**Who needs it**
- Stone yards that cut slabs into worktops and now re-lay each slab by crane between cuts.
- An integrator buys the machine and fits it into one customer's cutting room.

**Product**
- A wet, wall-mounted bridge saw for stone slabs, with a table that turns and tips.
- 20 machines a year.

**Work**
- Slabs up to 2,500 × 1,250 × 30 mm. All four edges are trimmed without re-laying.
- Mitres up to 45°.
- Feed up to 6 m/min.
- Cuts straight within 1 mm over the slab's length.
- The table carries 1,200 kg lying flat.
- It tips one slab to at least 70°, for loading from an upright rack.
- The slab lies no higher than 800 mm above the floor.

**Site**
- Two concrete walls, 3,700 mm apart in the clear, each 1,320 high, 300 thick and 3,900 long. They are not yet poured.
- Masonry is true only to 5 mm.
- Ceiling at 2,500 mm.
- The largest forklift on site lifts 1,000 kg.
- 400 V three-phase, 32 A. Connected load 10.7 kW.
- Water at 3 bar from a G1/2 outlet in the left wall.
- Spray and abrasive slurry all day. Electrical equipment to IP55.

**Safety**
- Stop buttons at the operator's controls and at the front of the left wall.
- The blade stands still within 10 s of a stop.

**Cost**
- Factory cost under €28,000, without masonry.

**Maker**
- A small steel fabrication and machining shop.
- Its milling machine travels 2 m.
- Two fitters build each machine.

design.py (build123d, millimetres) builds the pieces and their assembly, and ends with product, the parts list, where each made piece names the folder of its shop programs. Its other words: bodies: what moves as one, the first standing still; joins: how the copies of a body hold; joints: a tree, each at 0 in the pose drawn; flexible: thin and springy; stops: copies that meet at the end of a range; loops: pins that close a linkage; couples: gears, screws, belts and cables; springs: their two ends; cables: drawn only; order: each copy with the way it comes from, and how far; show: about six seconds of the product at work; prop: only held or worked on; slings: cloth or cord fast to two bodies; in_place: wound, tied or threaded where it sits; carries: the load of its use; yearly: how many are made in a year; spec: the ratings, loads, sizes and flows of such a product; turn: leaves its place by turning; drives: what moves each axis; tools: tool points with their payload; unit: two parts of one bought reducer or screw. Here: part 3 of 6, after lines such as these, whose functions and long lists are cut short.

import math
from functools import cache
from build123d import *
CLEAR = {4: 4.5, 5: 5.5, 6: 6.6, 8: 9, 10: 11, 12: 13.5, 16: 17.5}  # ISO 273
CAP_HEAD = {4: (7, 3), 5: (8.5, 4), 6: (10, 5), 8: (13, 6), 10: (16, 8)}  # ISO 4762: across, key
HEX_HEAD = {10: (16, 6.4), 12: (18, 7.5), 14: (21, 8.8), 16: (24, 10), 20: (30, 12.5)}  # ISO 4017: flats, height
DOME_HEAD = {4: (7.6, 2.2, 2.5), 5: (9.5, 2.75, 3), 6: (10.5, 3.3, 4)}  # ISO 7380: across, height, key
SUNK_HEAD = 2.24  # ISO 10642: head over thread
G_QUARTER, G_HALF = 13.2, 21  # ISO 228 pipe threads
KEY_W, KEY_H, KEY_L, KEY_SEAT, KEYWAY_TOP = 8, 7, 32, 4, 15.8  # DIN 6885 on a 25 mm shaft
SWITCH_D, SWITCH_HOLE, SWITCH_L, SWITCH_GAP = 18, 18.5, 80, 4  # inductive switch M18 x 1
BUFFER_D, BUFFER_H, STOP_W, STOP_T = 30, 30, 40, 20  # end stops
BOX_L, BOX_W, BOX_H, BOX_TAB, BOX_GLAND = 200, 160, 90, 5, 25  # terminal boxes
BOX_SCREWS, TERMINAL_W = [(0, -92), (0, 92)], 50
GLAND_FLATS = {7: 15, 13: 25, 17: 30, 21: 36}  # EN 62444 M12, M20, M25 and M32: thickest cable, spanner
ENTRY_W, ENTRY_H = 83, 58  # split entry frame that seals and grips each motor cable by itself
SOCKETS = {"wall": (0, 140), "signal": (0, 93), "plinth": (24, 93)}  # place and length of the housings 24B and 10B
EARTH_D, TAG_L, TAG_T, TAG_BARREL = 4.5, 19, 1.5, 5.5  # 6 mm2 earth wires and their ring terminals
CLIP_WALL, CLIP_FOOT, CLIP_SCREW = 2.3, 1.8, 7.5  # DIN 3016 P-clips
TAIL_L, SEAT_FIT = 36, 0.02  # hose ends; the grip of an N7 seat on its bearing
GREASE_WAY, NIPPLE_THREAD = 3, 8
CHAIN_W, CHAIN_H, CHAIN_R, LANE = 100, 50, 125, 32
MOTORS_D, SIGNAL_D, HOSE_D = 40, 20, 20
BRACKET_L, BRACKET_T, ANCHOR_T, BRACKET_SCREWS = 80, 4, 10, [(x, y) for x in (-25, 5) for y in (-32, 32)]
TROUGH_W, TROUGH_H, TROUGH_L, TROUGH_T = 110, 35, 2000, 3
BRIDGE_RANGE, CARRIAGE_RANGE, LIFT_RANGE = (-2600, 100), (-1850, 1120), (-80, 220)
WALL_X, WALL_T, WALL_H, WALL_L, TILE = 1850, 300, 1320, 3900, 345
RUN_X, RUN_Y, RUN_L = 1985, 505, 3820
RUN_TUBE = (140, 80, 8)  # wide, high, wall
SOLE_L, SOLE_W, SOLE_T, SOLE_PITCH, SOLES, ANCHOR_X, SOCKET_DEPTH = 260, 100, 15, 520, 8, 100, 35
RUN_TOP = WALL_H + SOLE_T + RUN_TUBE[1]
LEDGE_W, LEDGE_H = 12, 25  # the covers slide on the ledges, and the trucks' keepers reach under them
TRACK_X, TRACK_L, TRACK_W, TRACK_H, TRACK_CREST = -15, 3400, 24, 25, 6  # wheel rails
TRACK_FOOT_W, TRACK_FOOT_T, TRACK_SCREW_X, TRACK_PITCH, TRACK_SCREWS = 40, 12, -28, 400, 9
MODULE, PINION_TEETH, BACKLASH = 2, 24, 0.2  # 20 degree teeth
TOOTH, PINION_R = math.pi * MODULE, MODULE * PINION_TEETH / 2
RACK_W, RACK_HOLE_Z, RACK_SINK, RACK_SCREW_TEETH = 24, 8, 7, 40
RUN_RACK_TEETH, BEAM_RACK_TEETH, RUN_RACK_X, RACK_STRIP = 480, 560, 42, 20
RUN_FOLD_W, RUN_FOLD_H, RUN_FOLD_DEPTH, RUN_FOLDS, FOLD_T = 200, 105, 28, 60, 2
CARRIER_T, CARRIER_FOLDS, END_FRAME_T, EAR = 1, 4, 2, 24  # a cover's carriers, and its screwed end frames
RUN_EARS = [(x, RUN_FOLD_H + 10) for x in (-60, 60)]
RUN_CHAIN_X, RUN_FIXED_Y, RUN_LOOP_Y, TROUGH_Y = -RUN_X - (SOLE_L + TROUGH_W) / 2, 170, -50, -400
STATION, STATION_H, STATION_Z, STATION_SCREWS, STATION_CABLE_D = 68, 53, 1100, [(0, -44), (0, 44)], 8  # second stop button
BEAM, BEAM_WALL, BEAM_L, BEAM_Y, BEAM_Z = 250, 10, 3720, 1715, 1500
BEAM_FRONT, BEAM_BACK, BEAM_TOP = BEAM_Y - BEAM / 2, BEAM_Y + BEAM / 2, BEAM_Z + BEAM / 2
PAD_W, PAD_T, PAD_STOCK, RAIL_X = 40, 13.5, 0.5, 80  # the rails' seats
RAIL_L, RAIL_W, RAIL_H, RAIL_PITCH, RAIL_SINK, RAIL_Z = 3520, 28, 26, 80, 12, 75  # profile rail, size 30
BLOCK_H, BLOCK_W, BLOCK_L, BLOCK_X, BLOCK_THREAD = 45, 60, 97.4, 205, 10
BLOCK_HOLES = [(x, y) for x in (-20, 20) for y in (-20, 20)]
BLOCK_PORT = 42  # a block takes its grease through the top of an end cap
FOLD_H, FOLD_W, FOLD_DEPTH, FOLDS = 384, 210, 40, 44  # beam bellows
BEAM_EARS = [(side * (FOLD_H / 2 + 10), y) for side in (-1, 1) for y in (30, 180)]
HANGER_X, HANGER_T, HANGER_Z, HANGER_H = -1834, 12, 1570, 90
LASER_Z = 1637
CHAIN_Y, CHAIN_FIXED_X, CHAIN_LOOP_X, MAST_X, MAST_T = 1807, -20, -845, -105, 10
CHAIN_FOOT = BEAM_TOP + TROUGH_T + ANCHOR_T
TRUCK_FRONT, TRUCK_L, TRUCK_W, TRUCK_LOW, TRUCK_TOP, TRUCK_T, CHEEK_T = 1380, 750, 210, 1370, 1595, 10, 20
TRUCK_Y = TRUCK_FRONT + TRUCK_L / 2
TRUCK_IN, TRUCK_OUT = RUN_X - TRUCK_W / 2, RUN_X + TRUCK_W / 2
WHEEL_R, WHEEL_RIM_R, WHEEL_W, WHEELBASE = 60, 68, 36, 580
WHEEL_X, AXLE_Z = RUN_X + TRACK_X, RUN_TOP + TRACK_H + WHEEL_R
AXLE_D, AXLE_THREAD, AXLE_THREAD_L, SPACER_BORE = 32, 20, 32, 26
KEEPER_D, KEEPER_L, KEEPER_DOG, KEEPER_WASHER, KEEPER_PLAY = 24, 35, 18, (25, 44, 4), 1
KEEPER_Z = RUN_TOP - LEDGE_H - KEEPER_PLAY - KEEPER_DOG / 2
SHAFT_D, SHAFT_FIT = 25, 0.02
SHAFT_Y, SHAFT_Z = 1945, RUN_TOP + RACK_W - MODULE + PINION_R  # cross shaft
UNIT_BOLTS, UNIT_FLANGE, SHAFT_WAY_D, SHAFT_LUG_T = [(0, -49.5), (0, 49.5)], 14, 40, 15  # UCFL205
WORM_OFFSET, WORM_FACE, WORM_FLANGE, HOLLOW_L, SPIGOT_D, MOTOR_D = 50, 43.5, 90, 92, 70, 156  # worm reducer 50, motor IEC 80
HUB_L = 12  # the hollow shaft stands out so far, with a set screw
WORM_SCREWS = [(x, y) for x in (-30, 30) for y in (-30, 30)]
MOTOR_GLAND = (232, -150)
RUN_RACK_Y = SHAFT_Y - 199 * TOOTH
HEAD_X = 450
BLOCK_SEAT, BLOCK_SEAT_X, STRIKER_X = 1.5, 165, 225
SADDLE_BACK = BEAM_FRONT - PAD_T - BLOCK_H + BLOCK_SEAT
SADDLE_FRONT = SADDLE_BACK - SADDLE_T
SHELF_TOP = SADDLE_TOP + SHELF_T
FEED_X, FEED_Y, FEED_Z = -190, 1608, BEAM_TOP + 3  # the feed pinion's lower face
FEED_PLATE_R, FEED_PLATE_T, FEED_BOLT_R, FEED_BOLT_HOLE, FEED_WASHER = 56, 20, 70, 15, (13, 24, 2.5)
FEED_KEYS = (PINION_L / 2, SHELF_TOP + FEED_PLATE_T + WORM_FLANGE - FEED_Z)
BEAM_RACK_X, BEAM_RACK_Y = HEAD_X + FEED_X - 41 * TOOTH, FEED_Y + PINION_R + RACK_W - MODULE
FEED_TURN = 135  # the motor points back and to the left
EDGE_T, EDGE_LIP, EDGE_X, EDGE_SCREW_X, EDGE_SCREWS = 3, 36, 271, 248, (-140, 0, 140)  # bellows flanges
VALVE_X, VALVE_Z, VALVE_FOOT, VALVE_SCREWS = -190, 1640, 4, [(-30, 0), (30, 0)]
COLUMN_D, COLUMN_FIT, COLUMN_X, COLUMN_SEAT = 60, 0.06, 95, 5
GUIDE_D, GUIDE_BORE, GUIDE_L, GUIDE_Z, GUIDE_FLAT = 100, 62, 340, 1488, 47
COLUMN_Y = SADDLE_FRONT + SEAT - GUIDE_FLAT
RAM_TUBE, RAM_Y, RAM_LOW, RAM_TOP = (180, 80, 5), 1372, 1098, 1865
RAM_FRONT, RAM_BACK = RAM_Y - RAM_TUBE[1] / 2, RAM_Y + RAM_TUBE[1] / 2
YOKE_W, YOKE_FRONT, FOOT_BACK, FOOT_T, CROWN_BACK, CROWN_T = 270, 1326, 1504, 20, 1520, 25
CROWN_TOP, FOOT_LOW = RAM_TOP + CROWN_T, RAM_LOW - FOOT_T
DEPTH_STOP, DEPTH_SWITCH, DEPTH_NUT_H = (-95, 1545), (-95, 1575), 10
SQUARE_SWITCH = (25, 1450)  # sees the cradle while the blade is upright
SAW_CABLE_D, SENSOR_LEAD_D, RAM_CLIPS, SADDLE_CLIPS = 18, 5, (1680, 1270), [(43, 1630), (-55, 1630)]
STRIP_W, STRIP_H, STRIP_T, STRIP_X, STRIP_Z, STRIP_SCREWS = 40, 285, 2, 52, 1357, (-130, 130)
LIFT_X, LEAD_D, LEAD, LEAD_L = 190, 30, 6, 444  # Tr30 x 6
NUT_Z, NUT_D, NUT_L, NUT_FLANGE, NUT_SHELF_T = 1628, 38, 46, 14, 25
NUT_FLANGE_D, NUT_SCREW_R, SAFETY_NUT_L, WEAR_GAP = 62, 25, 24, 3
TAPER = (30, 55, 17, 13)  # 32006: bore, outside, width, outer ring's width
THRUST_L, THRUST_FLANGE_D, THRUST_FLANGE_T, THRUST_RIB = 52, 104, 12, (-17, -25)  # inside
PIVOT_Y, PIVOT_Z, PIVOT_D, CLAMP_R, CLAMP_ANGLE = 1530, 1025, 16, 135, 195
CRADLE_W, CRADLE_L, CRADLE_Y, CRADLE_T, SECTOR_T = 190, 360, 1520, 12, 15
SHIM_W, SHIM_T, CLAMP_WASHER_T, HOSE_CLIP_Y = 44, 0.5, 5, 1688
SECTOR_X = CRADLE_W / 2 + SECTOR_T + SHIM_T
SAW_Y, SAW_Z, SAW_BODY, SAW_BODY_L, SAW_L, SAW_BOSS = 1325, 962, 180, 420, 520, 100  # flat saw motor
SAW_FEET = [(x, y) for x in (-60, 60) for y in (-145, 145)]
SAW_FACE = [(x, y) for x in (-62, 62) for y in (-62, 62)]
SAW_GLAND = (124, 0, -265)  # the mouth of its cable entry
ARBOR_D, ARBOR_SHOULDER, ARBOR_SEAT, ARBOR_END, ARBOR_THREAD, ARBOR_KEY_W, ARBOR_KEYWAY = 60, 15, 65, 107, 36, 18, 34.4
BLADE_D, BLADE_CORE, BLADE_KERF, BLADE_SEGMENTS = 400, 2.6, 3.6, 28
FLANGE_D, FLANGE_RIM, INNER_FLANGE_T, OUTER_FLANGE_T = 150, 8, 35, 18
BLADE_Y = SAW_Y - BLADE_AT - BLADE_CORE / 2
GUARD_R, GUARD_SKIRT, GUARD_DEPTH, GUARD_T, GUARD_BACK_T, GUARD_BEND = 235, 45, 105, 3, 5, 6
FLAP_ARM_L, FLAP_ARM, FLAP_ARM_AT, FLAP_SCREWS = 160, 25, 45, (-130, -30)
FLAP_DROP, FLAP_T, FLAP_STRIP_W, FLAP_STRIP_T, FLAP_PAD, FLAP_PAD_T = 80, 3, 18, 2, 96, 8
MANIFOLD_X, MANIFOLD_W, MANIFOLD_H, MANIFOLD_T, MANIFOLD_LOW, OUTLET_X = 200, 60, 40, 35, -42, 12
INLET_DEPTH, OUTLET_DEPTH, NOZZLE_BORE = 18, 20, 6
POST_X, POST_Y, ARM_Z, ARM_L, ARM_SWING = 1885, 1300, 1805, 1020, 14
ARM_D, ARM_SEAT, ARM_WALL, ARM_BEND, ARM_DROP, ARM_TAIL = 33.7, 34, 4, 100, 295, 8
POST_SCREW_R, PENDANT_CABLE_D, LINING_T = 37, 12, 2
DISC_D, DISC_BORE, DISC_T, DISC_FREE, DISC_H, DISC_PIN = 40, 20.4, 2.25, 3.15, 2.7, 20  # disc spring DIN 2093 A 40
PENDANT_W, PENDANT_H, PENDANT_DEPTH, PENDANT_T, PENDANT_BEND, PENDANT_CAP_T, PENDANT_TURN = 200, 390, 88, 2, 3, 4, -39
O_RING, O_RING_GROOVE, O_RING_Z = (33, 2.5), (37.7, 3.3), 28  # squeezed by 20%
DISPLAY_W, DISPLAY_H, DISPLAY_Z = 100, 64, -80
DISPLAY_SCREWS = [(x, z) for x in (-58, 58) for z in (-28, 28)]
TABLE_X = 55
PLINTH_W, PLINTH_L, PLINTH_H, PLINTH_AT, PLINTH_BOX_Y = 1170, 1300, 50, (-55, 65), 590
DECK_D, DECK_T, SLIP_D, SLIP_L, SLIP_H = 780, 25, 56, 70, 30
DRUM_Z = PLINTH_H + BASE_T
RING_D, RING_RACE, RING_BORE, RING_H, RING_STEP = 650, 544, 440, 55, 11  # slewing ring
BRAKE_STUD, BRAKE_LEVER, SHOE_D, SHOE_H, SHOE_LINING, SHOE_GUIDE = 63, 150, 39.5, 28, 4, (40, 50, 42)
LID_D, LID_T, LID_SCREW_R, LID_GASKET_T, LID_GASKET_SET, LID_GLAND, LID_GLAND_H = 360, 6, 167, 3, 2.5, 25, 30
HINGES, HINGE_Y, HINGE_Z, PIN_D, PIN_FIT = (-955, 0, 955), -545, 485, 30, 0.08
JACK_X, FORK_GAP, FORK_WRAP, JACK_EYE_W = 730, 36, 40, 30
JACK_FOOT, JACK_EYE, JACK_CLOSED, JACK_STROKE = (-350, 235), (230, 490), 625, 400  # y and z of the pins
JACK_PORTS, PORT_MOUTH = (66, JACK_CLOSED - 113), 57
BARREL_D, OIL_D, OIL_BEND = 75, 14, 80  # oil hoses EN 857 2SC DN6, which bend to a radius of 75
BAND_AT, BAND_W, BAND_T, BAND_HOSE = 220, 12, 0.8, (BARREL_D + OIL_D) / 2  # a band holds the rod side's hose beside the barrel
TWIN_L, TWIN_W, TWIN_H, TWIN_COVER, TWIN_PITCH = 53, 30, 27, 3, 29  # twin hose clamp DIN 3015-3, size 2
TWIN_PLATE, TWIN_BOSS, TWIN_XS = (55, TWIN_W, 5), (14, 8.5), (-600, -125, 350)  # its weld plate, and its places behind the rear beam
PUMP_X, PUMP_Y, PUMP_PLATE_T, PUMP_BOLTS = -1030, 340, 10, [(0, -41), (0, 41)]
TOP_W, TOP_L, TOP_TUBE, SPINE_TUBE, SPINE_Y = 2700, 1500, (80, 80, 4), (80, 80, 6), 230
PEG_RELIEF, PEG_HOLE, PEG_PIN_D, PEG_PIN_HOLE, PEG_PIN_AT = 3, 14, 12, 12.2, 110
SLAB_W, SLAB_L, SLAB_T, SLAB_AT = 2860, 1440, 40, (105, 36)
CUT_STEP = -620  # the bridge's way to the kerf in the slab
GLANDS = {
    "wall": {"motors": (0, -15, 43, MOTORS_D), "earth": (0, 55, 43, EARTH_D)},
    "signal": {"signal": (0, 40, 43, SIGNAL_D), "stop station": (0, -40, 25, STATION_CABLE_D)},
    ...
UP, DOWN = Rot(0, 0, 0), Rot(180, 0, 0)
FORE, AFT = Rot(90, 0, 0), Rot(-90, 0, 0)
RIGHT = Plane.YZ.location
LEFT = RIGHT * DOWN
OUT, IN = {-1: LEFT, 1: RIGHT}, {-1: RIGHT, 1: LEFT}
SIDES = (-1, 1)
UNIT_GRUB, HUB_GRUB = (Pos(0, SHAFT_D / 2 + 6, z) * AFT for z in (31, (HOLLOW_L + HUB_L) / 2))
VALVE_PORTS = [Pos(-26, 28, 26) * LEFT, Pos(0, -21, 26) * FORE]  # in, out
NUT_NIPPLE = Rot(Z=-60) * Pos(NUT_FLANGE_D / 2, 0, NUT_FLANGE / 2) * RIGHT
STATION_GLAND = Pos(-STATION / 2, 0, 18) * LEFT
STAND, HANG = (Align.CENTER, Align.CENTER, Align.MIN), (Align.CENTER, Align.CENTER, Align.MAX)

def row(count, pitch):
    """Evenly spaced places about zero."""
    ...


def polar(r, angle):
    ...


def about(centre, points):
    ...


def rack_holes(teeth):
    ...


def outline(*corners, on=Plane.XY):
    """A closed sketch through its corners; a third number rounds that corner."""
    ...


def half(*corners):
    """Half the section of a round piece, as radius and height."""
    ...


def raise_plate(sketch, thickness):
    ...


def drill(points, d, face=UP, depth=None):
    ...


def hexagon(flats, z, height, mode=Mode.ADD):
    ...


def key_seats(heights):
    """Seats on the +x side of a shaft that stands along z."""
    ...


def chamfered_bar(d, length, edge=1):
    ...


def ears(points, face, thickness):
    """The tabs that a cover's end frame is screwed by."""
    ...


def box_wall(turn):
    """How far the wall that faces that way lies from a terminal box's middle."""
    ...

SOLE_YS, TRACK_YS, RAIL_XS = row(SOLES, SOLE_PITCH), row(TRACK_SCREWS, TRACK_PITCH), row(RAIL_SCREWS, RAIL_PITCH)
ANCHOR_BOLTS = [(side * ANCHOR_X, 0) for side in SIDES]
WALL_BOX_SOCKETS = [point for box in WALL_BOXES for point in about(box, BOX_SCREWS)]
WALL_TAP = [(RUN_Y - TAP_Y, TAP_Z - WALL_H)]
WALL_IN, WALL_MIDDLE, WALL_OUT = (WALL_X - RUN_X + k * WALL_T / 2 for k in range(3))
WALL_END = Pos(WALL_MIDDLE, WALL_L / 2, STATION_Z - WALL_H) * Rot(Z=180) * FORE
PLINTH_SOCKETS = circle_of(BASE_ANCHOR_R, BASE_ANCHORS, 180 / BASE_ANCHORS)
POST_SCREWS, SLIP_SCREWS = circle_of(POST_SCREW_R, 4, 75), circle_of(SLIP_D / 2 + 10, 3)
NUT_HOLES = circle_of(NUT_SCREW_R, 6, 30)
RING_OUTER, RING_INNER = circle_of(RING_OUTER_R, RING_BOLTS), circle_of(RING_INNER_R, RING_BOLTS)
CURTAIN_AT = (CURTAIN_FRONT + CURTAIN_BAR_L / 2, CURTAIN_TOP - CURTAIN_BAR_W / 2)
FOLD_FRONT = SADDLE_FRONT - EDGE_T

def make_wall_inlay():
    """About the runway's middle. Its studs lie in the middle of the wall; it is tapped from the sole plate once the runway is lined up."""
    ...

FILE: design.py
def make_wall():
    """About the runway's middle, hanging from its top."""
    inlay = make_wall_inlay()
    with BuildPart() as wall:
        with Locations((WALL_MIDDLE, 0)):
            Box(WALL_T, WALL_L, WALL_H, align=HANG)
        with Locations(*[(WALL_IN, y) for y in row(WALL_L // TILE, TILE)]):  # tile joints
            Box(6, 6, WALL_H, align=HANG, mode=Mode.SUBTRACT)
        with Locations(*[(WALL_IN, 0, -z) for z in range(TILE, WALL_H, TILE)]):
            Box(6, WALL_L, 6, mode=Mode.SUBTRACT)
        with Locations(*[(0, y) for y in SOLE_YS]):
            add(inlay, mode=Mode.SUBTRACT)
            drill(ANCHOR_BOLTS, 16, UP, SOCKET_DEPTH)
        drill(STATION_SCREWS, 6, WALL_END, 20)
        drill(WALL_BOX_SOCKETS, 6, Pos(X=WALL_OUT) * RIGHT, 20)
        drill(WALL_TAP, G_HALF, Pos(X=WALL_OUT) * RIGHT, 20)
    return wall.part


def make_plinth():
    with BuildPart() as plinth:
        with Locations(PLINTH_AT):
            Box(PLINTH_W, PLINTH_L, PLINTH_H, align=HANG)
        chamfer(plinth.edges().group_by(Axis.Z)[-1], 10)
        drill(PLINTH_SOCKETS, 16, UP, SOCKET_DEPTH)
        drill(about((0, PLINTH_BOX_Y), BOX_SCREWS), 6, UP, 20)
    return plinth.part


def make_slab():
    with BuildPart() as slab:
        with Locations(SLAB_AT):
            Box(SLAB_W, SLAB_L, SLAB_T, align=STAND)
        with Locations((HEAD_X - TABLE_X - BLADE_D / 2, BLADE_Y + CUT_STEP)):
            Box(SLAB_W, BLADE_KERF + 1, SLAB_T, align=(Align.MIN, Align.CENTER, Align.MIN), mode=Mode.SUBTRACT)
    return slab.part


# Standard parts


def shank(d, length, top=0):
    revolve(half((0, top), (0, -length), (d / 2 - 0.5, -length), (d / 2, 0.5 - length), (d / 2, top)), Axis.Z)


def make_cap_screw(d, length):
    head, key = CAP_HEAD[d]
    with BuildPart() as screw:
        shank(d, length)
        Cylinder(head / 2, d, align=STAND)
        hexagon(key, d / 2, d, Mode.SUBTRACT)
    return screw.part


def make_bolt(d, length):
    with BuildPart() as bolt:
        shank(d, length)
        hexagon(HEX_HEAD[d][0], 0, HEX_HEAD[d][1])
    return bolt.part


def make_dome_screw(d, length):
    head, high, key = DOME_HEAD[d]
    with BuildPart() as screw:
        shank(d, length)
        revolve(half((0, 0), (head / 2, 0), (head / 2, 0.2 * high), (0.4 * head, 0.65 * high), (0.26 * head, high), (0, high)), Axis.Z)
        hexagon(key, 0.35 * high, high, Mode.SUBTRACT)
    return screw.part


def make_sunk_screw(d, length):
    head = d * SUNK_HEAD / 2
    with BuildPart() as screw:
        shank(d, length)
        Cone(d / 2, head, head - d / 2, align=HANG)
        hexagon(CAP_HEAD[d][1] - 1, -0.4 * d, d, Mode.SUBTRACT)
    return screw.part


def make_set_screw(d, length):
    with BuildPart() as screw:
        shank(d, length)
        hexagon(d / 2, -d / 2, d, Mode.SUBTRACT)
    return screw.part


def make_pivot_screw():
    """ISO 7379: stands on its shoulder."""
    with BuildPart() as screw:
        shank(12, SECTOR_T + 3)
        Cylinder((PIVOT_D - 0.04) / 2, SECTOR_T + 1, align=STAND)
        with Locations((0, 0, SECTOR_T + 1)):
            Cylinder(12, 11, align=STAND)
        hexagon(8, SECTOR_T + 6, 8, Mode.SUBTRACT)
    return screw.part


def make_keeper_screw():
    """DIN 561, with a dog point."""
    with BuildPart() as screw:
        shank(KEEPER_D, KEEPER_L - 12)
        shank(KEEPER_DOG, KEEPER_L)
        hexagon(30, 0, 17)
    return screw.part


def make_detent_pin():
    """Hangs under its shoulder; a sprung ball stands out past the grip."""
    r, grip = PEG_PIN_D / 2, TOP_TUBE[0]
    with BuildPart() as pin:
        shank(PEG_PIN_D, grip + 12.5, 14)
        Cylinder(8.5, 3, align=STAND)
        with Locations((r - 1.6, 0, -grip - 2.5)):
            Sphere(2.5)
        with Locations(Pos(Z=25) * FORE):  # pull ring
            Torus(15, 1.15)
    return pin.part


def make_disc_spring():
    """As fitted; it stands on its outer edge."""
    with BuildPart() as disc:
        revolve(half((DISC_D / 2, 0), (DISC_D / 2, DISC_T), (DISC_BORE / 2, DISC_H), (DISC_BORE / 2, DISC_H - DISC_T)), Axis.Z)
    return disc.part


def make_nut(d, flats, high):
    with BuildPart() as nut:
        hexagon(flats, 0, high)
        drill([(0, 0)], d)
    return nut.part


def make_axle_nut():
    with BuildPart() as nut:
        hexagon(30, 0, 18)
        with Locations((0, 0, 18)):  # nylon insert
            Cone(14.1, 12, 6, align=STAND)
        drill([(0, 0)], AXLE_THREAD)
    return nut.part


def make_o_ring():
    with BuildPart() as ring:
        Torus(sum(O_RING) / 2, O_RING[1] / 2)
    return ring.part


def make_grease_nipple():
    with BuildPart() as nipple:
        shank(6, 5.5)
        hexagon(7, 0, 3)
        revolve(half((0, 3), (2.4, 3), (2.4, 6), (3.25, 7.5), (3.25, 8), (2, 10.5), (0, 10.5)), Axis.Z)
    return nipple.part


def make_ring(bore, outside, high):
    """A washer, wiper, seal, collar or bearing ring."""
    with BuildPart() as ring:
        Cylinder(outside / 2, high, align=STAND)
        drill([(0, 0)], bore)
    return ring.part


def make_circlip(bore, outside, high):
    with BuildPart() as clip:
        add(make_ring(bore, outside, high))
        Box(outside, 6, high, align=(Align.MIN, Align.CENTER, Align.MIN), mode=Mode.SUBTRACT)
    return clip.part


def make_pin(d, length):
    with BuildPart() as pin:
        chamfered_bar(d, length, 0.6)
    return pin.part


def make_key():
    """Lies as on a shaft that stands along z."""
    with BuildPart() as key:
        with BuildSketch(Plane.YZ.offset(SHAFT_D / 2 - KEY_SEAT)):
            SlotOverall(KEY_L, KEY_W, rotation=90)
        extrude(amount=KEY_H)
    return key.part


def make_lock_nut():
    with BuildPart() as nut:
        add(make_ring(30, 45, 7))
        with PolarLocations(22.5, 4):
            Box(4, 5, 7, align=STAND, mode=Mode.SUBTRACT)
    return nut.part


def make_taper_cup():
    with BuildPart() as cup:
        revolve(half((22.5, 0), (TAPER[1] / 2, 0), (TAPER[1] / 2, TAPER[3]), (26, TAPER[3])), Axis.Z)
    return cup.part


def make_taper_cone():
    with BuildPart() as cone:
        revolve(half((TAPER[0] / 2, 0), (22.47, 0), (25.97, TAPER[3]), (21, TAPER[3] + 1), (21, TAPER[2]), (TAPER[0] / 2, TAPER[2])), Axis.Z)
    return cone.part


def make_bearing_unit():
    with BuildPart() as housing:
        raise_plate(outline((0, -91, 15.5), (36.7, 0, 34), (0, 91, 15.5), (-36.7, 0, 34)), UNIT_FLANGE)
        Cylinder(31, 27, align=STAND)
        drill([(0, 0)], 33.8)
        drill(UNIT_BOLTS, 16)
    return housing.part


def make_unit_ring():
    with BuildPart() as ring:
        with Locations((0, 0, 2)):
            add(make_ring(SHAFT_D, 33.7, 34))
        drill([(0, 0)], 6, UNIT_GRUB, 8)
    return ring.part


def make_buffer():
    with BuildPart() as buffer:
        shank(8, STOP_T)
        revolve(half((0, 0), (BUFFER_D / 2, 0), (BUFFER_D / 2, BUFFER_H, 3), (0, BUFFER_H)), Axis.Z)
    return buffer.part


def make_grommet(hole, plate):
    """Hangs from its collar."""
    r, bore = hole / 2, hole / 2 - 3.75
    with BuildPart() as grommet:
        revolve(half((bore, -plate - 3), (r, -plate - 3), (r + 1, -plate), (r, -plate), (r, 0), (r + 3, 0), (r + 3, 3), (bore, 3)), Axis.Z)
    return grommet.part


def make_arm_grommet():
    """Seals the arm's end round the pendant's cable."""
    r, bore = ARM_D / 2 - ARM_WALL + 1, PENDANT_CABLE_D / 2
    with BuildPart() as grommet:
        revolve(half((bore, -18), (r - 2, -18), (r, -15), (r, 0), (ARM_D / 2, 0), (ARM_D / 2, 3), (bore, 3)), Axis.Z)
    return grommet.part


# Guides, racks and covers


def track(*crest):
    w = TRACK_W / 2
    with BuildPart() as rail:
        extrude(outline((-TRACK_FOOT_W, 0), (w, 0), *crest, (-w, TRACK_FOOT_T), (-TRACK_FOOT_W, TRACK_FOOT_T), on=Plane.XZ), amount=TRACK_L / 2, both=True)
        drill([(TRACK_SCREW_X, y) for y in TRACK_YS], CLEAR[8])
    return rail.part


def make_flat_track():
    return track((TRACK_W / 2, TRACK_H), (-TRACK_W / 2, TRACK_H))


def make_vee_track():
    w, c = TRACK_W / 2, TRACK_CREST / 2
    return track((w, TRACK_H - w + c), (c, TRACK_H), (-c, TRACK_H), (-w, TRACK_H - w + c))


def make_rack(teeth):
    """Along x with its teeth up; a gap lies at x = 0."""
    slope, line = math.tan(math.radians(20)), RACK_W - MODULE
    flank = [(TOOTH / 4 + 1.25 * MODULE * slope, line - 1.25 * MODULE), (TOOTH / 4 - MODULE * slope, RACK_W)]
    tooth = [(-u, z) for u, z in flank] + flank[::-1]
    end, root = teeth * TOOTH / 2, flank[0][1]
    side = [(-end, 0), (-end, root), *[(x + u, z) for x in row(teeth, TOOTH) for u, z in tooth], (end, root), (end, 0)]
    with BuildPart() as rack:
        extrude(Face(Wire.make_polygon([(x, -RACK_W / 2, z) for x, z in side])), amount=RACK_W, dir=(0, 1, 0), clean=False)
        with Locations(Pos(0, -RACK_W / 2, RACK_HOLE_Z) * FORE), Locations(*[(x, 0) for x in rack_holes(teeth)]):
            CounterBoreHole(3.5, 5.5, RACK_SINK, RACK_W)
    return rack.part


def rail_section(play):
    w, waist, h = RAIL_W / 2 + play, 10.25 + play, RAIL_H
    side = [(w, -play), (w, 0.45 * h), (waist, 0.58 * h), (waist, 0.68 * h), (w, 0.8 * h), (w, h + play)]
    return outline(*side, *[(-y, z) for y, z in reversed(side)], on=Plane.YZ)


def make_rail():
    with BuildPart() as rail:
        extrude(rail_section(0), amount=RAIL_L / 2, both=True)
        with Locations(*[(x, 0, RAIL_H) for x in RAIL_XS]):
            CounterBoreHole(4.5, 7, RAIL_SINK, RAIL_H)
    return rail.part


def make_block():
    with BuildPart() as block:
        with Locations((0, 0, 6)):
            Box(70, BLOCK_W, BLOCK_H - 6, align=STAND)
            Box(BLOCK_L, BLOCK_W - 2, BLOCK_H - 8, align=STAND)  # end caps with wipers
        with Locations(*[(side * BLOCK_PORT, 0, BLOCK_H) for side in SIDES]):  # grease ports with their O-rings; the unused one stays shut
            Cylinder(6, 2, align=HANG)
            Hole(GREASE_WAY / 2, 8)
        extrude(rail_section(0.1), amount=BLOCK_L, both=True, mode=Mode.SUBTRACT)
        drill(BLOCK_HOLES, 8, Pos(Z=BLOCK_H), BLOCK_THREAD)
    return block.part


def bellows(wide, high, depth, folds, length, feet, screws):
    """A three-sided way cover along z, open toward -y. Plastic carriers in its crests slide on those feet, and a steel frame ends it on each side."""
    pitch = (length - 2 * END_FRAME_T) / folds

    def band(inset, width):
        w, h = wide / 2 - inset, high - inset
        return [(w, 0), (w, h), (-w, h), (-w, 0), (width - w, 0), (width - w, h - width), (w - width, h - width), (w - width, 0)]

    def sheet(corners, z):
        return Face(Wire.make_polygon([(x, y, z) for x, y in corners]))

    with BuildPart() as cover:
        for z in (0, length - END_FRAME_T):
            raise_plate(sheet(band(0, depth + FOLD_T), z), END_FRAME_T)
            ears(screws, Pos(Z=z), END_FRAME_T)
        drill(screws, CLEAR[5])
        for corners in (band(FOLD_T / 2, depth + FOLD_T / 2), *feet):
            raise_plate([sheet(corners, END_FRAME_T + k * pitch - CARRIER_T / 2) for k in range(CARRIER_FOLDS, folds, CARRIER_FOLDS)], CARRIER_T)
        loft([sheet(band(depth * (k % 2), FOLD_T), END_FRAME_T + k * pitch / 2) for k in range(2 * folds + 1)], ruled=True, clean=False)
    return cover.part


def make_runway_bellows(length):
    """Its carriers stand on the two ledges and reach down outside them."""
    inner, outer = RUN_TUBE[0] / 2 + LEDGE_W + 1, (RUN_FOLD_W - FOLD_T) / 2
    feet = [[(side * x, y) for x, y in ((inner, 0), (inner, -15), (outer, -15), (outer, 0))] for side in SIDES]
    return bellows(RUN_FOLD_W, RUN_FOLD_H, RUN_FOLD_DEPTH, RUN_FOLDS, length, feet, RUN_EARS)


def make_beam_bellows(length):
    """Its carriers stand on the beam behind the rack, and lean on the rails' crests."""
    front, roof = FOLD_FRONT + FOLD_W - BEAM_RACK_Y - 0.5, FOLD_H / 2 - FOLD_DEPTH
    foot = [(roof, 20), (roof, front), (BEAM / 2, front), (BEAM / 2, 20)]
    return bellows(FOLD_H, FOLD_W, FOLD_DEPTH - FOLD_T, FOLDS, length, [foot], BEAM_EARS)


def make_chain_bracket():
    """The end link of an energy chain that leaves toward -x; its clamp grips each strand."""
    with BuildPart() as bracket:
        side = outline((-BRACKET_L / 2, 0), (BRACKET_L / 2, 0), (BRACKET_L / 2, CHAIN_H, 5), (-BRACKET_L / 2, CHAIN_H, CHAIN_H / 2), on=Plane.XZ)
        extrude(side, amount=CHAIN_W / 2, both=True)
        with Locations((-18, 0, BRACKET_T)):
            Box(BRACKET_L, CHAIN_W - 2 * BRACKET_T, CHAIN_H, align=STAND, mode=Mode.SUBTRACT)
        drill([((CHAIN_H - BRACKET_L) / 2, CHAIN_H / 2)], 12, FORE)  # the first link's pivots
        drill([(0, CHAIN_H / 2)], MOTORS_D, RIGHT)
        drill([(y, CHAIN_H / 2) for y in (-LANE, LANE)], HOSE_D, RIGHT)
        with Locations(Pos(Z=BRACKET_T)), Locations(*BRACKET_SCREWS):
            CounterSinkHole(CLEAR[6] / 2, 6 * SUNK_HEAD / 2, counter_sink_angle=90)
    return bracket.part


# Drives


@cache
def finned_motor(d, length):
    """An induction motor on its flange, along z: shield, ribbed frame and fan cowl."""
    with BuildPart() as motor:
        revolve(half((0, 0), (0.39 * d, 0), (0.39 * d, 20), (0.44 * d, 30), (0.44 * d, 165), (d / 2, 165), (d / 2, length, 12), (0, length)), Axis.Z)
        with BuildSketch(Plane.XY.offset(35)):
            with PolarLocations(0.46 * d, 24):
                Rectangle(0.07 * d, 3)
        extrude(amount=126)
        with Locations((0, 0, length)), PolarLocations(0.26 * d, 12):  # air inlets
            Box(0.24 * d, 7, 6, mode=Mode.SUBTRACT)
    return motor.part


def box_lid(side):
    """The lid of a motor's terminal box, with its four screws."""
    Box(side - 4, side - 4, 2, align=STAND)
    with GridLocations(side - 18, side - 18, 2, 2):
        Cylinder(4, 4, align=STAND)


def make_gearmotor(stand, length, capped=False):
    """A worm reducer on its mounting face, the worm at that height, and a motor of that length along x."""
    with BuildPart() as unit:
        Cylinder(55, 18, align=STAND)
        Cylinder(42, stand, align=STAND)
        Cylinder((SPIGOT_D - 0.04) / 2, 3, align=HANG)
        with Locations((0, 0, stand)):
            Cylinder(60, 2 * WORM_FACE)
            with Locations((0, -WORM_OFFSET)):
                Box(124, 68, 2 * WORM_FACE - 4)
                with Locations(*[(0, -34, z) for z in row(5, 14)]):  # cooling ribs
                    Box(100, 8, 7, mode=Mode.SUBTRACT)
                with Locations(Pos(X=-62) * LEFT):  # cover of the worm's bearing
                    Cylinder(26, 3, align=STAND)
                with Locations(Pos(X=62) * RIGHT):
                    Cylinder(45, 18, align=STAND)
                with Locations(Pos(X=80) * RIGHT):
                    add(finned_motor(MOTOR_D, length))
            with Locations((MOTOR_GLAND[0] - 62, MOTOR_GLAND[1] + 10)):  # terminal box
                Box(92, 64, 92)
                with Locations(Pos(Y=-32) * FORE):
                    box_lid(92)
            with Locations(Pos(*MOTOR_GLAND) * RIGHT):
                Cylinder(12, 18, align=HANG)
        if capped:
            revolve(half((0, stand), (38, stand), (38, stand + 98, 12), (0, stand + 98)), Axis.Z)
            drill([(0, 0)], 9, Pos(-38, 0, stand + (HOLLOW_L + HUB_L) / 2) * LEFT, 30)
        drill([(0, 0)], 40.1, UP, stand + HOLLOW_L / 2 + HUB_L + 1)
        drill(WORM_SCREWS, 8, UP, 15)
    return unit.part


def make_hollow_shaft():
    with BuildPart() as shaft:
        with Locations((0, 0, HUB_L / 2)):
            Cylinder(20, HOLLOW_L + HUB_L)
            Box(KEYWAY_TOP, KEY_W, HOLLOW_L + HUB_L, align=(Align.MIN, Align.CENTER, Align.CENTER), mode=Mode.SUBTRACT)
        drill([(0, 0)], SHAFT_D)
        drill([(0, 0)], 6, HUB_GRUB * Pos(Z=2), 10)
    return shaft.part


def make_lead_screw():
    """Whirled from 40 mm bar, with collar, bearing seat, lock thread and keyed end; z = 0 under the crown yoke."""
    r, collar, end = LEAD_D / 2, THRUST_RIB[1] - TAPER[2], CROWN_T + WORM_FACE + HOLLOW_L / 2 - 2
    low, journal = collar - 18 - LEAD_L, (SHAFT_D - SHAFT_FIT) / 2
    ridge = [(r - 3.5, 1), (r, 1.9), (r, 4.1), (r - 3.5, 5)]  # drawn as rings
    with BuildPart() as screw:
        revolve(half((0, low), (r - 3.5, low), *[(x, low + k * LEAD + z) for k in range(LEAD_L // LEAD) for x, z in ridge], (r - 3.5, collar - 14), (20, collar - 14), (20, collar),
                     (r, collar), (r, 12), (journal, 12), (journal, end - 1), (journal - 1, end), (0, end)), Axis.Z)
        key_seats([CROWN_T + WORM_FACE])
    return screw.part


def make_lead_nut():
    """A safety nut rides unloaded on two dogs above it, and takes the head if the thread wears through."""
    # Both nuts are one piece here
    with BuildPart() as nut:
        Cylinder(NUT_FLANGE_D / 2, NUT_FLANGE, align=STAND)
        Cylinder(NUT_D / 2, NUT_L - NUT_FLANGE, align=HANG)
        with Locations((0, 0, NUT_FLANGE)):
            Box(NUT_D - 1, 8, WEAR_GAP, align=STAND)
        with Locations((0, 0, NUT_FLANGE + WEAR_GAP)):
            Cylinder(NUT_D / 2, SAFETY_NUT_L, align=STAND)
        with Locations(Pos(Z=NUT_FLANGE + WEAR_GAP + SAFETY_NUT_L), Pos(Z=NUT_FLANGE - NUT_L) * DOWN):  # wipers
            Cylinder(NUT_D / 2 - 1, 5, align=STAND)
        drill([(0, 0)], LEAD_D + 0.2)
        drill(NUT_HOLES, 7)
        drill([(0, 0)], 6, NUT_NIPPLE, NIPPLE_THREAD)
        drill([(0, 0)], GREASE_WAY, NUT_NIPPLE, NUT_FLANGE_D / 2)
    return nut.part

def make_saw_motor():
    """Its front lies on z = 0 and its foot faces +y."""
    h = SAW_BODY / 2
    with BuildPart() as motor:
        with BuildSketch():
            RectangleRounded(SAW_BODY, SAW_BODY, 12)
        extrude(amount=-SAW_BODY_L)
        with BuildSketch(Plane.XY.offset(-35)):  # cooling grooves
            with Locations(*[p for u in row(9, 16) for p in ((-h, u), (h, u), (u, -h))]):
                Rectangle(10, 10)
        extrude(amount=70 - SAW_BODY_L, mode=Mode.SUBTRACT)
        revolve(half((0, -SAW_L), (h - 5, -SAW_L, 15), (h - 5, -SAW_BODY_L), (0, -SAW_BODY_L)), Axis.Z)
        with Locations((0, 0, -SAW_L)), PolarLocations(42, 12):
            Box(40, 7, 6, mode=Mode.SUBTRACT)
        Cylinder(SAW_BOSS / 2, ARBOR_SHOULDER - 2, align=STAND)
        with Locations((h + 24, 0, -340)):  # terminal box and gland
            Box(60, 110, 110)
            with Locations(Pos(X=30) * RIGHT):
                box_lid(110)
        with Locations(SAW_GLAND):
            Cylinder(16, 20, align=HANG)
        drill([(0, 0)], 80.1, UP, SAW_BODY_L - 20)
        drill(SAW_FACE, 8, UP, 20)
        drill([(x, y + CRADLE_Y - SAW_Y) for x, y in SAW_FEET], 12, Pos(Y=h) * AFT, 26)
    return motor.part


def make_saw_shaft():
    seat, thread = (ARBOR_D - 0.03) / 2, ARBOR_THREAD / 2
    with BuildPart() as shaft:
        revolve(half((0, 21 - SAW_BODY_L), (40, 21 - SAW_BODY_L), (40, ARBOR_SHOULDER), (seat, ARBOR_SHOULDER), (seat, ARBOR_SEAT - 1), (seat - 1, ARBOR_SEAT),
                     (thread, ARBOR_SEAT), (thread, ARBOR_END - 2), (thread - 2, ARBOR_END), (0, ARBOR_END)), Axis.Z)
        with Locations((0, 0, ARBOR_SHOULDER + 2)):
            Box(ARBOR_KEYWAY - 0.4, ARBOR_KEY_W - 0.04, INNER_FLANGE_T - 6, align=(Align.MIN, Align.CENTER, Align.MIN))
        hexagon(17, ARBOR_END - 16, 16, Mode.SUBTRACT)  # a key holds the arbor while the nut is turned
    return shaft.part


def make_blade_nut():
    with BuildPart() as nut:
        Cylinder(42, 7, align=STAND)
        hexagon(55, 0, ARBOR_THREAD)
        drill([(0, 0)], ARBOR_THREAD)
    return nut.part


def make_blade():
    r, side = BLADE_D / 2, (BLADE_KERF - BLADE_CORE) / 2
    with BuildPart() as blade:
        revolve(half((ARBOR_D / 2, 0), (r - 10, 0), (r - 10, -side), (r, -side), (r, BLADE_CORE + side), (r - 10, BLADE_CORE + side), (r - 10, BLADE_CORE), (ARBOR_D / 2, BLADE_CORE)), Axis.Z)
        with PolarLocations(r, BLADE_SEGMENTS):
            Box(48, 4, 3 * BLADE_KERF, mode=Mode.SUBTRACT)
    return blade.part


def make_slewing_outer():
    with BuildPart() as ring:
        add(make_ring(RING_RACE + 0.1, RING_D, RING_H - RING_STEP))
        drill(RING_OUTER, CLEAR[12])
    return ring.part


def make_slewing_inner():
    with BuildPart() as ring:
        Cylinder(RING_RACE / 2, RING_H - RING_STEP, align=HANG)
        drill([(0, 0)], RING_BORE)
        drill(RING_INNER, 12, UP, 30)
    return ring.part


def make_clamp_lever():
    """Hangs from its brass tip."""
    with BuildPart() as lever:
        revolve(half((0, 0), (6, 0), (6, -4), (8, -4), (8, -BRAKE_STUD), (15, -BRAKE_STUD), (15, -BRAKE_STUD - 40, 5), (0, -BRAKE_STUD - 40)), Axis.Z)
        hub = -BRAKE_STUD - 15
        extrude(outline((0, hub), (BRAKE_LEVER, hub - 28, 4), (BRAKE_LEVER, hub - 40, 4), (0, hub - 20), on=Plane.XZ), amount=7, both=True)
    return lever.part


def jack_eye(x, way):
    with Locations(Pos(X=x) * FORE):
        Cylinder(30, JACK_EYE_W)
        with Locations((way * 18, 0)):
            Box(36, 44, JACK_EYE_W)
    drill([(x, 0)], PIN_D + 0.1, FORE)


def make_jack_barrel():
    """Its pin lies along y at the origin, and the rod leaves along x."""
    end = JACK_CLOSED - 46
    with BuildPart() as barrel:
        revolve(outline((34, 0), (34, 35.5), (36, BARREL_D / 2), (end - 2, BARREL_D / 2), (end, 35.5), (end, 17.55), (end - 67, 17.55), (end - 67, 31.5), (62, 31.5), (62, 0)), Axis.X)
        with Locations(*[(x, 0, 33) for x in JACK_PORTS]):  # G3/8 ports with hose-burst valves
            Cylinder(12, 24, align=STAND)
        jack_eye(0, 1)
    return barrel.part


def make_jack_rod():
    """Its pin lies along y at the origin."""
    tail = 62 - JACK_CLOSED
    with BuildPart() as rod:
        revolve(outline((tail, 0), (tail, 31.45), (tail + 50, 31.45), (tail + 50, 17.5), (-32, 17.5), (-32, 0)), Axis.X)
        jack_eye(0, -1)
    return rod.part


def make_barrel_clip():
    """A worm-drive band round a barrel that stands along z, and round a hose on its +x side."""
    with BuildPart() as clip:
        with Locations(Pos(X=-BARREL_D / 2 - 4) * FORE):
            Cylinder(BAND_W / 2 - 1, 24)
        for grow, mode in ((BAND_T, Mode.ADD), (0, Mode.SUBTRACT)):
            big, small = BARREL_D / 2 + grow, OIL_D / 2 + grow
            wrap = math.degrees(math.acos((big - small) / BAND_HOSE))
            with BuildSketch():
                Circle(big)
                with Locations((BAND_HOSE, 0)):
                    Circle(small)
                Polygon(polar(big, wrap), polar(big, -wrap), *about((BAND_HOSE, 0), [polar(small, -wrap), polar(small, wrap)]), align=None)
            extrude(amount=BAND_W / 2, both=True, mode=mode)
    return clip.part


def make_twin_plate():
    with BuildPart() as plate:
        Box(*TWIN_PLATE, align=HANG)
        Cylinder(TWIN_BOSS[0] / 2, TWIN_BOSS[1], align=STAND)
        drill([(0, 0)], 8)
    return plate.part


def make_twin_clamp():
    """Grips two hoses that run along y."""
    # Both halves and their cover are one piece here
    with BuildPart() as clamp:
        Box(TWIN_L, TWIN_W, TWIN_H + TWIN_COVER, align=STAND)
        drill([(x, TWIN_H / 2) for x in row(2, TWIN_PITCH)], OIL_D, FORE)
        drill([(0, 0)], TWIN_BOSS[0] + 0.5, DOWN, TWIN_BOSS[1] + 0.5)
        drill([(0, 0)], CLEAR[8])
    return clamp.part


def make_power_pack():
    """Hangs by its valve block; the motor lies toward -x, the tank toward +x."""
    with BuildPart() as pack:
        Box(70, 130, 160, align=HANG)
        with Locations(Pos(-35, 0, -92) * LEFT):
            add(finned_motor(MOTOR_D, 220))
        with Locations((-110, -92, -92)):
            Box(80, 50, 80)
        with Locations(Pos(35, 0, -92) * RIGHT):
            Cylinder(85, 200, align=STAND)
        fillet(pack.edges().group_by(Axis.X)[-1], 15)
        drill(PUMP_BOLTS, 10, UP, 20)
    return pack.part


# Electrics and water


def gland_body(d, height):
    """The smallest standard gland that takes that cable."""
    flats = min(size for most, size in GLAND_FLATS.items() if d <= most)
    for turn in (0, 60, 120):
        Box(flats, flats / math.sqrt(3), 0.7 * height, rotation=(0, 0, turn), align=STAND)
    Cylinder(flats / 2 - 1, height, align=STAND)


def make_lid_gland():
    with BuildPart() as part:
        shank(LID_GLAND, 10)
        gland_body(14, LID_GLAND_H)
        drill([(0, 0)], 14)
    return part.part


def make_terminal_box(name):
    """Stands on two tabs, with an entry for each cable and a rail of terminals inside; the cabinet's cable plugs into the socket."""
    with BuildPart() as box:
        with BuildSketch():
            RectangleRounded(BOX_L, BOX_W, 8)
        extrude(amount=BOX_H - 12)
        Box(30, BOX_W + 44, BOX_TAB, align=STAND)
        for turn, u, z, d in GLANDS[name].values():
            with Locations(Rot(Z=turn) * Pos(box_wall(turn), u, z) * RIGHT):
                if d == MOTORS_D:
                    Box(ENTRY_W, ENTRY_H, 17, align=STAND)
                else:
                    gland_body(d, BOX_GLAND)
                Cylinder(d / 2 + 0.1, 2 * BOX_GLAND, mode=Mode.SUBTRACT)
        if name in SOCKETS:
            y, length = SOCKETS[name]
            with Locations(Pos(-BOX_L / 2, y, 42) * LEFT):
                Box(length, 43, 29, align=STAND)
                with Locations((0, 0, 12)):
                    Box(length - 27, 35, 20, align=STAND, mode=Mode.SUBTRACT)
        with Locations((0, 0, 4)):
            Box(BOX_L - 8, BOX_W - 8, BOX_H, align=STAND, mode=Mode.SUBTRACT)
            with GridLocations(1, 9, 1, 15):
                Box(TERMINAL_W, 8, 62, align=STAND)
        drill(BOX_SCREWS, CLEAR[6])
    return box.part


def make_earth_tag():
    with BuildPart() as tag:
        Cylinder(5.5, TAG_T, align=STAND)
        Box(TAG_L - 6, TAG_BARREL + 1, TAG_T, align=(Align.MIN, Align.CENTER, Align.MIN))
        with Locations(Pos(TAG_L, 0, TAG_BARREL / 2 + 0.2) * LEFT):
            Cylinder(TAG_BARREL / 2, 9, align=STAND)
        drill([(0, 0)], 6.4)
    return tag.part


def make_clip(d):
    """A P-clip round a cable or hose that runs along y; its screw lies toward +x."""
    r = d / 2 + CLIP_WALL
    with BuildPart() as clip:
        Box(d / 2 + CLIP_SCREW + 6, 12, CLIP_FOOT, align=(Align.MIN, Align.CENTER, Align.MIN))
        with Locations(Pos(Z=r) * FORE):
            Cylinder(r - 0.05, 14.4)
            Hole(d / 2 + 0.1)
        drill([(d / 2 + CLIP_SCREW, 0)], 5.3)
    return clip.part


def make_terminal_lid():
    with BuildPart() as lid:
        with BuildSketch(Plane.XY.offset(BOX_H - 12)):
            RectangleRounded(BOX_L, BOX_W, 8)
        extrude(amount=12)
        chamfer(lid.edges().group_by(Axis.Z)[-1], 3)
        with Locations((0, 0, BOX_H)), GridLocations(BOX_L - 24, BOX_W - 24, 2, 2):
            Hole(5, 4)
    return lid.part


def make_slip_ring():
    """Hangs from its flange; its rotor stands up and is turned by its own leads."""
    r = SLIP_D / 2
    with BuildPart() as ring:
        revolve(half((0, -SLIP_L), (r, -SLIP_L, 3), (r, 0), (r + 18, 0), (r + 18, BOX_TAB), (14, BOX_TAB), (14, SLIP_H), (0, SLIP_H)), Axis.Z)
        drill(SLIP_SCREWS, CLEAR[6])
    return ring.part


def make_barrel_sensor():
    """An inductive switch or a line laser: its face lies on z = 0."""
    with BuildPart() as sensor:
        chamfered_bar(SWITCH_D, SWITCH_L, 0.5)
    return sensor.part


def make_water_valve():
    """Its foot lies on z = 0; the water comes from -x and leaves toward -y, and the coil stands toward +y."""
    with BuildPart() as valve:
        Box(76, 30, VALVE_FOOT, align=STAND)
        with Locations((0, 15, 0)):
            Box(40, 60, 48, align=STAND)
        with Locations((0, 68, 2)):
            Box(56, 46, 44, align=STAND)
        with Locations(*VALVE_PORTS):
            Cylinder(14, 6, align=HANG)
        for port, bore, depth in zip(VALVE_PORTS, (12, 13), (26, 55)):
            drill([(0, 0)], G_HALF, port, 16)
            drill([(0, 0)], bore, port, depth)
        drill(VALVE_SCREWS, CLEAR[6], Pos(Z=VALVE_FOOT), VALVE_FOOT)
    return valve.part


def make_hose_tail():
    with BuildPart() as tail:
        shank(G_HALF, 12)
        hexagon(24, 0, 8)
        Cylinder(HOSE_D / 2 + 1.5, TAIL_L, align=STAND)  # the ferrule, crimped on the hose
        drill([(0, 0)], 11)
    return tail.part


def make_coolant_hose(*way):
    """Ball-jointed hose from its stud at the origin through those points; the last stretch is the nozzle."""
    points = [Vector(0, 0, -8), *map(Vector, way)]
    with BuildPart() as hose:
        Cylinder(G_QUARTER / 2, 10, align=STAND)
        hexagon(19, -10, 10)
        for a, b in zip(points, points[1:]):
            with Locations(Plane(a, z_dir=b - a)):
                Cone(9, 4 if b is points[-1] else 7, (b - a).length, align=STAND)
        with Locations(*points[1:-1]):
            Sphere(10.5)
            Sphere(4, mode=Mode.SUBTRACT)
        for a, b in zip([Vector(0, 0, 10), *points[1:]], points[1:]):
            with Locations(Plane(a, z_dir=b - a)):
                Cylinder(NOZZLE_BORE / 2, (b - a).length, align=STAND, mode=Mode.SUBTRACT)
    return hose.part


def control_body():
    """What every 22 mm device has: a collar on the panel, a threaded neck, and contacts behind."""
    Cylinder(14.5, 8, align=STAND)
    Cylinder(11, 18, align=HANG)
    Box(15, 15, 45, align=HANG)


def make_push_button():
    with BuildPart() as button:
        control_body()
        revolve(half((0, 0), (11, 0), (11, 12, 2), (0, 12)), Axis.Z)
    return button.part


def make_feed_knob():
    with BuildPart() as knob:
        control_body()
        revolve(half((0, 8), (16, 8), (14, 26, 2), (0, 26)), Axis.Z)
        Box(4, 28, 30, align=STAND)
    return knob.part


def make_stop_button():
    with BuildPart() as button:
        control_body()
        Cylinder(30, 2, align=STAND)
        Cylinder(9, 20, align=STAND)
    return button.part


def make_stop_head():
    with BuildPart() as head:
        revolve(half((0, 20), (20, 20), (20, 39, 10), (0, 39)), Axis.Z)
    return head.part


def make_stop_station():
    """A stop button in a box of its own, on two tabs; its cable leaves toward -x."""
    with BuildPart() as station:
        with BuildSketch():
            RectangleRounded(STATION, STATION, 5)
        extrude(amount=STATION_H)
        Box(24, STATION + 40, BOX_TAB, align=STAND)
        with Locations((0, 0, STATION_H)):
            Cylinder(14.5, 11, align=STAND)
            Cylinder(9, 20, align=STAND)
            with GridLocations(STATION - 13, STATION - 13, 2, 2):  # the lid's sunk screws
                Hole(3, 1.5)
        with Locations(STATION_GLAND):
            gland_body(STATION_CABLE_D, BOX_GLAND)
        drill(STATION_SCREWS, CLEAR[6])
    return station.part


def make_display():
    """Its flange lies behind the panel, on z = 0."""
    with BuildPart() as display:
        Box(DISPLAY_W + 28, DISPLAY_H + 10, 30, align=HANG)
        Box(DISPLAY_W, DISPLAY_H, PENDANT_T + 2, align=STAND)
        with Locations((0, 0, PENDANT_T + 2)):
            Box(DISPLAY_W - 16, DISPLAY_H - 24, 2, mode=Mode.SUBTRACT)
        drill(DISPLAY_SCREWS, 4, UP, 10)
    return display.part


# Places
RUN = {-1: Pos(-RUN_X, RUN_Y, WALL_H) * Rot(Z=180), 1: Pos(RUN_X, RUN_Y, WALL_H)}
ON_RUN = {side: RUN[side] * Pos(TRACK_X, 0, RUN_TOP - WALL_H) for side in SIDES}
RUN_RACKS = {side: Pos(side * (RUN_X + RUN_RACK_X), RUN_RACK_Y, RUN_TOP) * Rot(Z=90 * side) for side in SIDES}
ENDWAYS = {-1: FORE, 1: Rot(Z=180) * FORE}  # upright, facing the front or the back
STOP_Y = (BRIDGE_RANGE[1] - BRIDGE_RANGE[0] + TRUCK_L) / 2 + BUFFER_H
RUN_STOPS = [Pos(side * RUN_X, RUN_Y + end * STOP_Y, RUN_TOP) * ENDWAYS[end] for side in SIDES for end in SIDES]
ANCHORS = [*[RUN[side] * Pos(x, y, SOLE_T) for side in SIDES for x in (-ANCHOR_X, ANCHOR_X) for y in SOLE_YS], *[Pos(TABLE_X + x, y, DRUM_Z) for x, y in PLINTH_SOCKETS]]
ON_WALL = RUN[-1] * Pos(X=WALL_OUT) * RIGHT
STOP_STATION = RUN[-1] * WALL_END
TAP = ON_WALL * Pos(*WALL_TAP[0])
DRIVER_WAYS = [Pos(side * TRUCK_OUT, SHAFT_Y + y, SHAFT_Z + z) * IN[side] for side in SIDES for y, z in WORM_SCREWS]
ON_BEAM = Pos(0, BEAM_Y, BEAM_Z)
RAILS = [Pos(RAIL_X, BEAM_FRONT - PAD_T, BEAM_Z + side * RAIL_Z) * FORE for side in SIDES]
BEAM_RACK = Pos(BEAM_RACK_X, BEAM_RACK_Y, BEAM_TOP + RACK_W / 2) * FORE * Rot(Z=180)
BEAM_STOPS = [Pos(HEAD_X + end + side * (STRIKER_X + BUFFER_H), BEAM_FRONT, BEAM_Z) * OUT[side] * Rot(Z=90) for side, end in zip(SIDES, CARRIAGE_RANGE)]
WHEELS = [Pos(side * WHEEL_X, TRUCK_Y + y, AXLE_Z) * OUT[side] for side in SIDES for y in row(2, WHEELBASE)]
KEEPERS = [Pos(side * TRUCK_OUT, TRUCK_Y + y, KEEPER_Z) * OUT[side] for side in SIDES for y in row(2, WHEELBASE)]
SHAFT = {side: Pos(0, SHAFT_Y, SHAFT_Z) * OUT[side] for side in SIDES}
STUBS = {-1: SHAFT[-1], 1: SHAFT[1] * Rot(Z=180)}
UNITS = [STUBS[-1] * Pos(Z=TRUCK_OUT), STUBS[1] * Pos(Z=TRUCK_OUT), STUBS[1] * Pos(Z=SHAFT_LUG_T / 2)]
BRIDGE_DRIVE = Pos(TRUCK_IN, SHAFT_Y, SHAFT_Z) * LEFT
CURTAIN = Pos(HANGER_X + HANGER_T, *CURTAIN_AT) * RIGHT
LASER = Pos(HANGER_X + HANGER_T, round(BLADE_Y), LASER_Z) * RIGHT
HEAD = Pos(X=HEAD_X)
# The fixed and the moving end of the runway chain, then those of the beam chain
BRACKETS = [Pos(RUN_CHAIN_X, RUN_FIXED_Y, WALL_H + TROUGH_T + ANCHOR_T) * Rot(Z=90), Pos(RUN_CHAIN_X, TRUCK_FRONT + BRACKET_L / 2, TRUCK_TOP) * Rot(Z=90),
            Pos(CHAIN_FIXED_X, CHAIN_Y, CHAIN_FOOT), HEAD * Pos(MAST_X, CHAIN_Y, CHAIN_FOOT + 2 * CHAIN_R)]
RUN_COVERS = {end: [Pos(side * RUN_X, TRUCK_Y + end * TRUCK_L / 2, RUN_TOP) * ENDWAYS[end] for side in SIDES] for end in SIDES}
RUN_COVER_L = {end: (RUN_L - TRUCK_L) / 2 + end * (RUN_Y - TRUCK_Y) for end in SIDES}
BEAM_COVER = Pos(HANGER_X + HANGER_T, FOLD_FRONT + FOLD_W, BEAM_Z) * RIGHT * Rot(Z=90)
BEAM_COVER_L = HEAD_X - EDGE_X - HANGER_X - HANGER_T
COVER_EARS = [*[(place * Pos(*ear), RUN_COVER_L[end]) for end in SIDES for place in RUN_COVERS[end] for ear in RUN_EARS], *[(BEAM_COVER * Pos(*ear), BEAM_COVER_L) for ear in BEAM_EARS]]
SADDLE = HEAD * Pos(0, SADDLE_BACK, BEAM_Z) * FORE
FEED = HEAD * Pos(FEED_X, FEED_Y, FEED_Z) * Rot(Z=180)
FEED_PLATE = HEAD * Pos(FEED_X, FEED_Y, SHELF_TOP)
FEED_DRIVE = FEED_PLATE * Pos(Z=FEED_PLATE_T) * Rot(Z=FEED_TURN)
VALVE = HEAD * Pos(VALVE_X, SADDLE_FRONT, VALVE_Z) * FORE
GUIDES = [HEAD * Pos(side * COLUMN_X, COLUMN_Y, GUIDE_Z) for side in SIDES]
GUIDE_TURNS = [GUIDES[0] * Rot(Y=180), GUIDES[1]]  # both nipples point outward
GUIDE_ENDS = [place * end * Pos(Z=GUIDE_L / 2) for end in (UP, DOWN) for place in GUIDES]
YOKES = [HEAD * Pos(0, RAM_Y, FOOT_LOW) * DOWN, HEAD * Pos(0, RAM_Y, CROWN_TOP)]
DEPTH = HEAD * Pos(*DEPTH_STOP, RAM_TOP)
LIFT = HEAD * Pos(LIFT_X, COLUMN_Y, RAM_TOP)
LIFT_DRIVE = LIFT * Pos(Z=CROWN_T) * Rot(Z=90)
HUBS = [BRIDGE_DRIVE * Pos(Z=WORM_FLANGE) * Rot(Z=180), FEED * Pos(Z=FEED_KEYS[1]), LIFT_DRIVE * Pos(Z=WORM_FACE) * Rot(Z=90)]
NUT = HEAD * Pos(LIFT_X, COLUMN_Y, NUT_Z)
TAPERS = [LIFT * Pos(Z=THRUST_RIB[0]), LIFT * Pos(Z=THRUST_RIB[1]) * DOWN]
STRIP = HEAD * Pos(STRIP_X, RAM_FRONT, STRIP_Z) * FORE
CABLE_CLIPS = [HEAD * Pos(RAM_TUBE[0] / 2, RAM_Y, z) * RIGHT for z in RAM_CLIPS]
LEAD_CLIPS = [*[HEAD * Pos(SQUARE_SWITCH[0], RAM_BACK, z) * AFT for z in RAM_CLIPS], *[HEAD * Pos(x, SADDLE_BACK, z) * AFT for x, z in SADDLE_CLIPS]]
PIVOT = HEAD * Pos(0, PIVOT_Y, PIVOT_Z)
CLAMPS = [PIVOT * Pos(side * (SECTOR_X + SECTOR_T), *polar(CLAMP_R, CLAMP_ANGLE)) * OUT[side] for side in SIDES]
CRADLE = HEAD * Pos(0, CRADLE_Y, SAW_Z + SAW_BODY / 2)
HOSE_CLIP = CRADLE * Pos(0, HOSE_CLIP_Y - CRADLE_Y, CRADLE_T) * Rot(Z=-90)
SAW = HEAD * Pos(0, SAW_Y, SAW_Z) * FORE
COVER = SAW * Pos(Z=GUARD_BACK_T + GUARD_DEPTH)
FLAP = SAW * Pos(-GUARD_R - FLAP_PAD_T, FLAP_ARM / 2 - GUARD_SKIRT, FLAP_ARM_AT)
MANIFOLD = HEAD * Pos(MANIFOLD_X, SAW_Y + MANIFOLD_T / 2, SAW_Z + MANIFOLD_LOW)
POST = Pos(POST_X, POST_Y, TRUCK_TOP)
ARM = Pos(POST_X, POST_Y, ARM_Z) * Rot(Z=ARM_SWING)
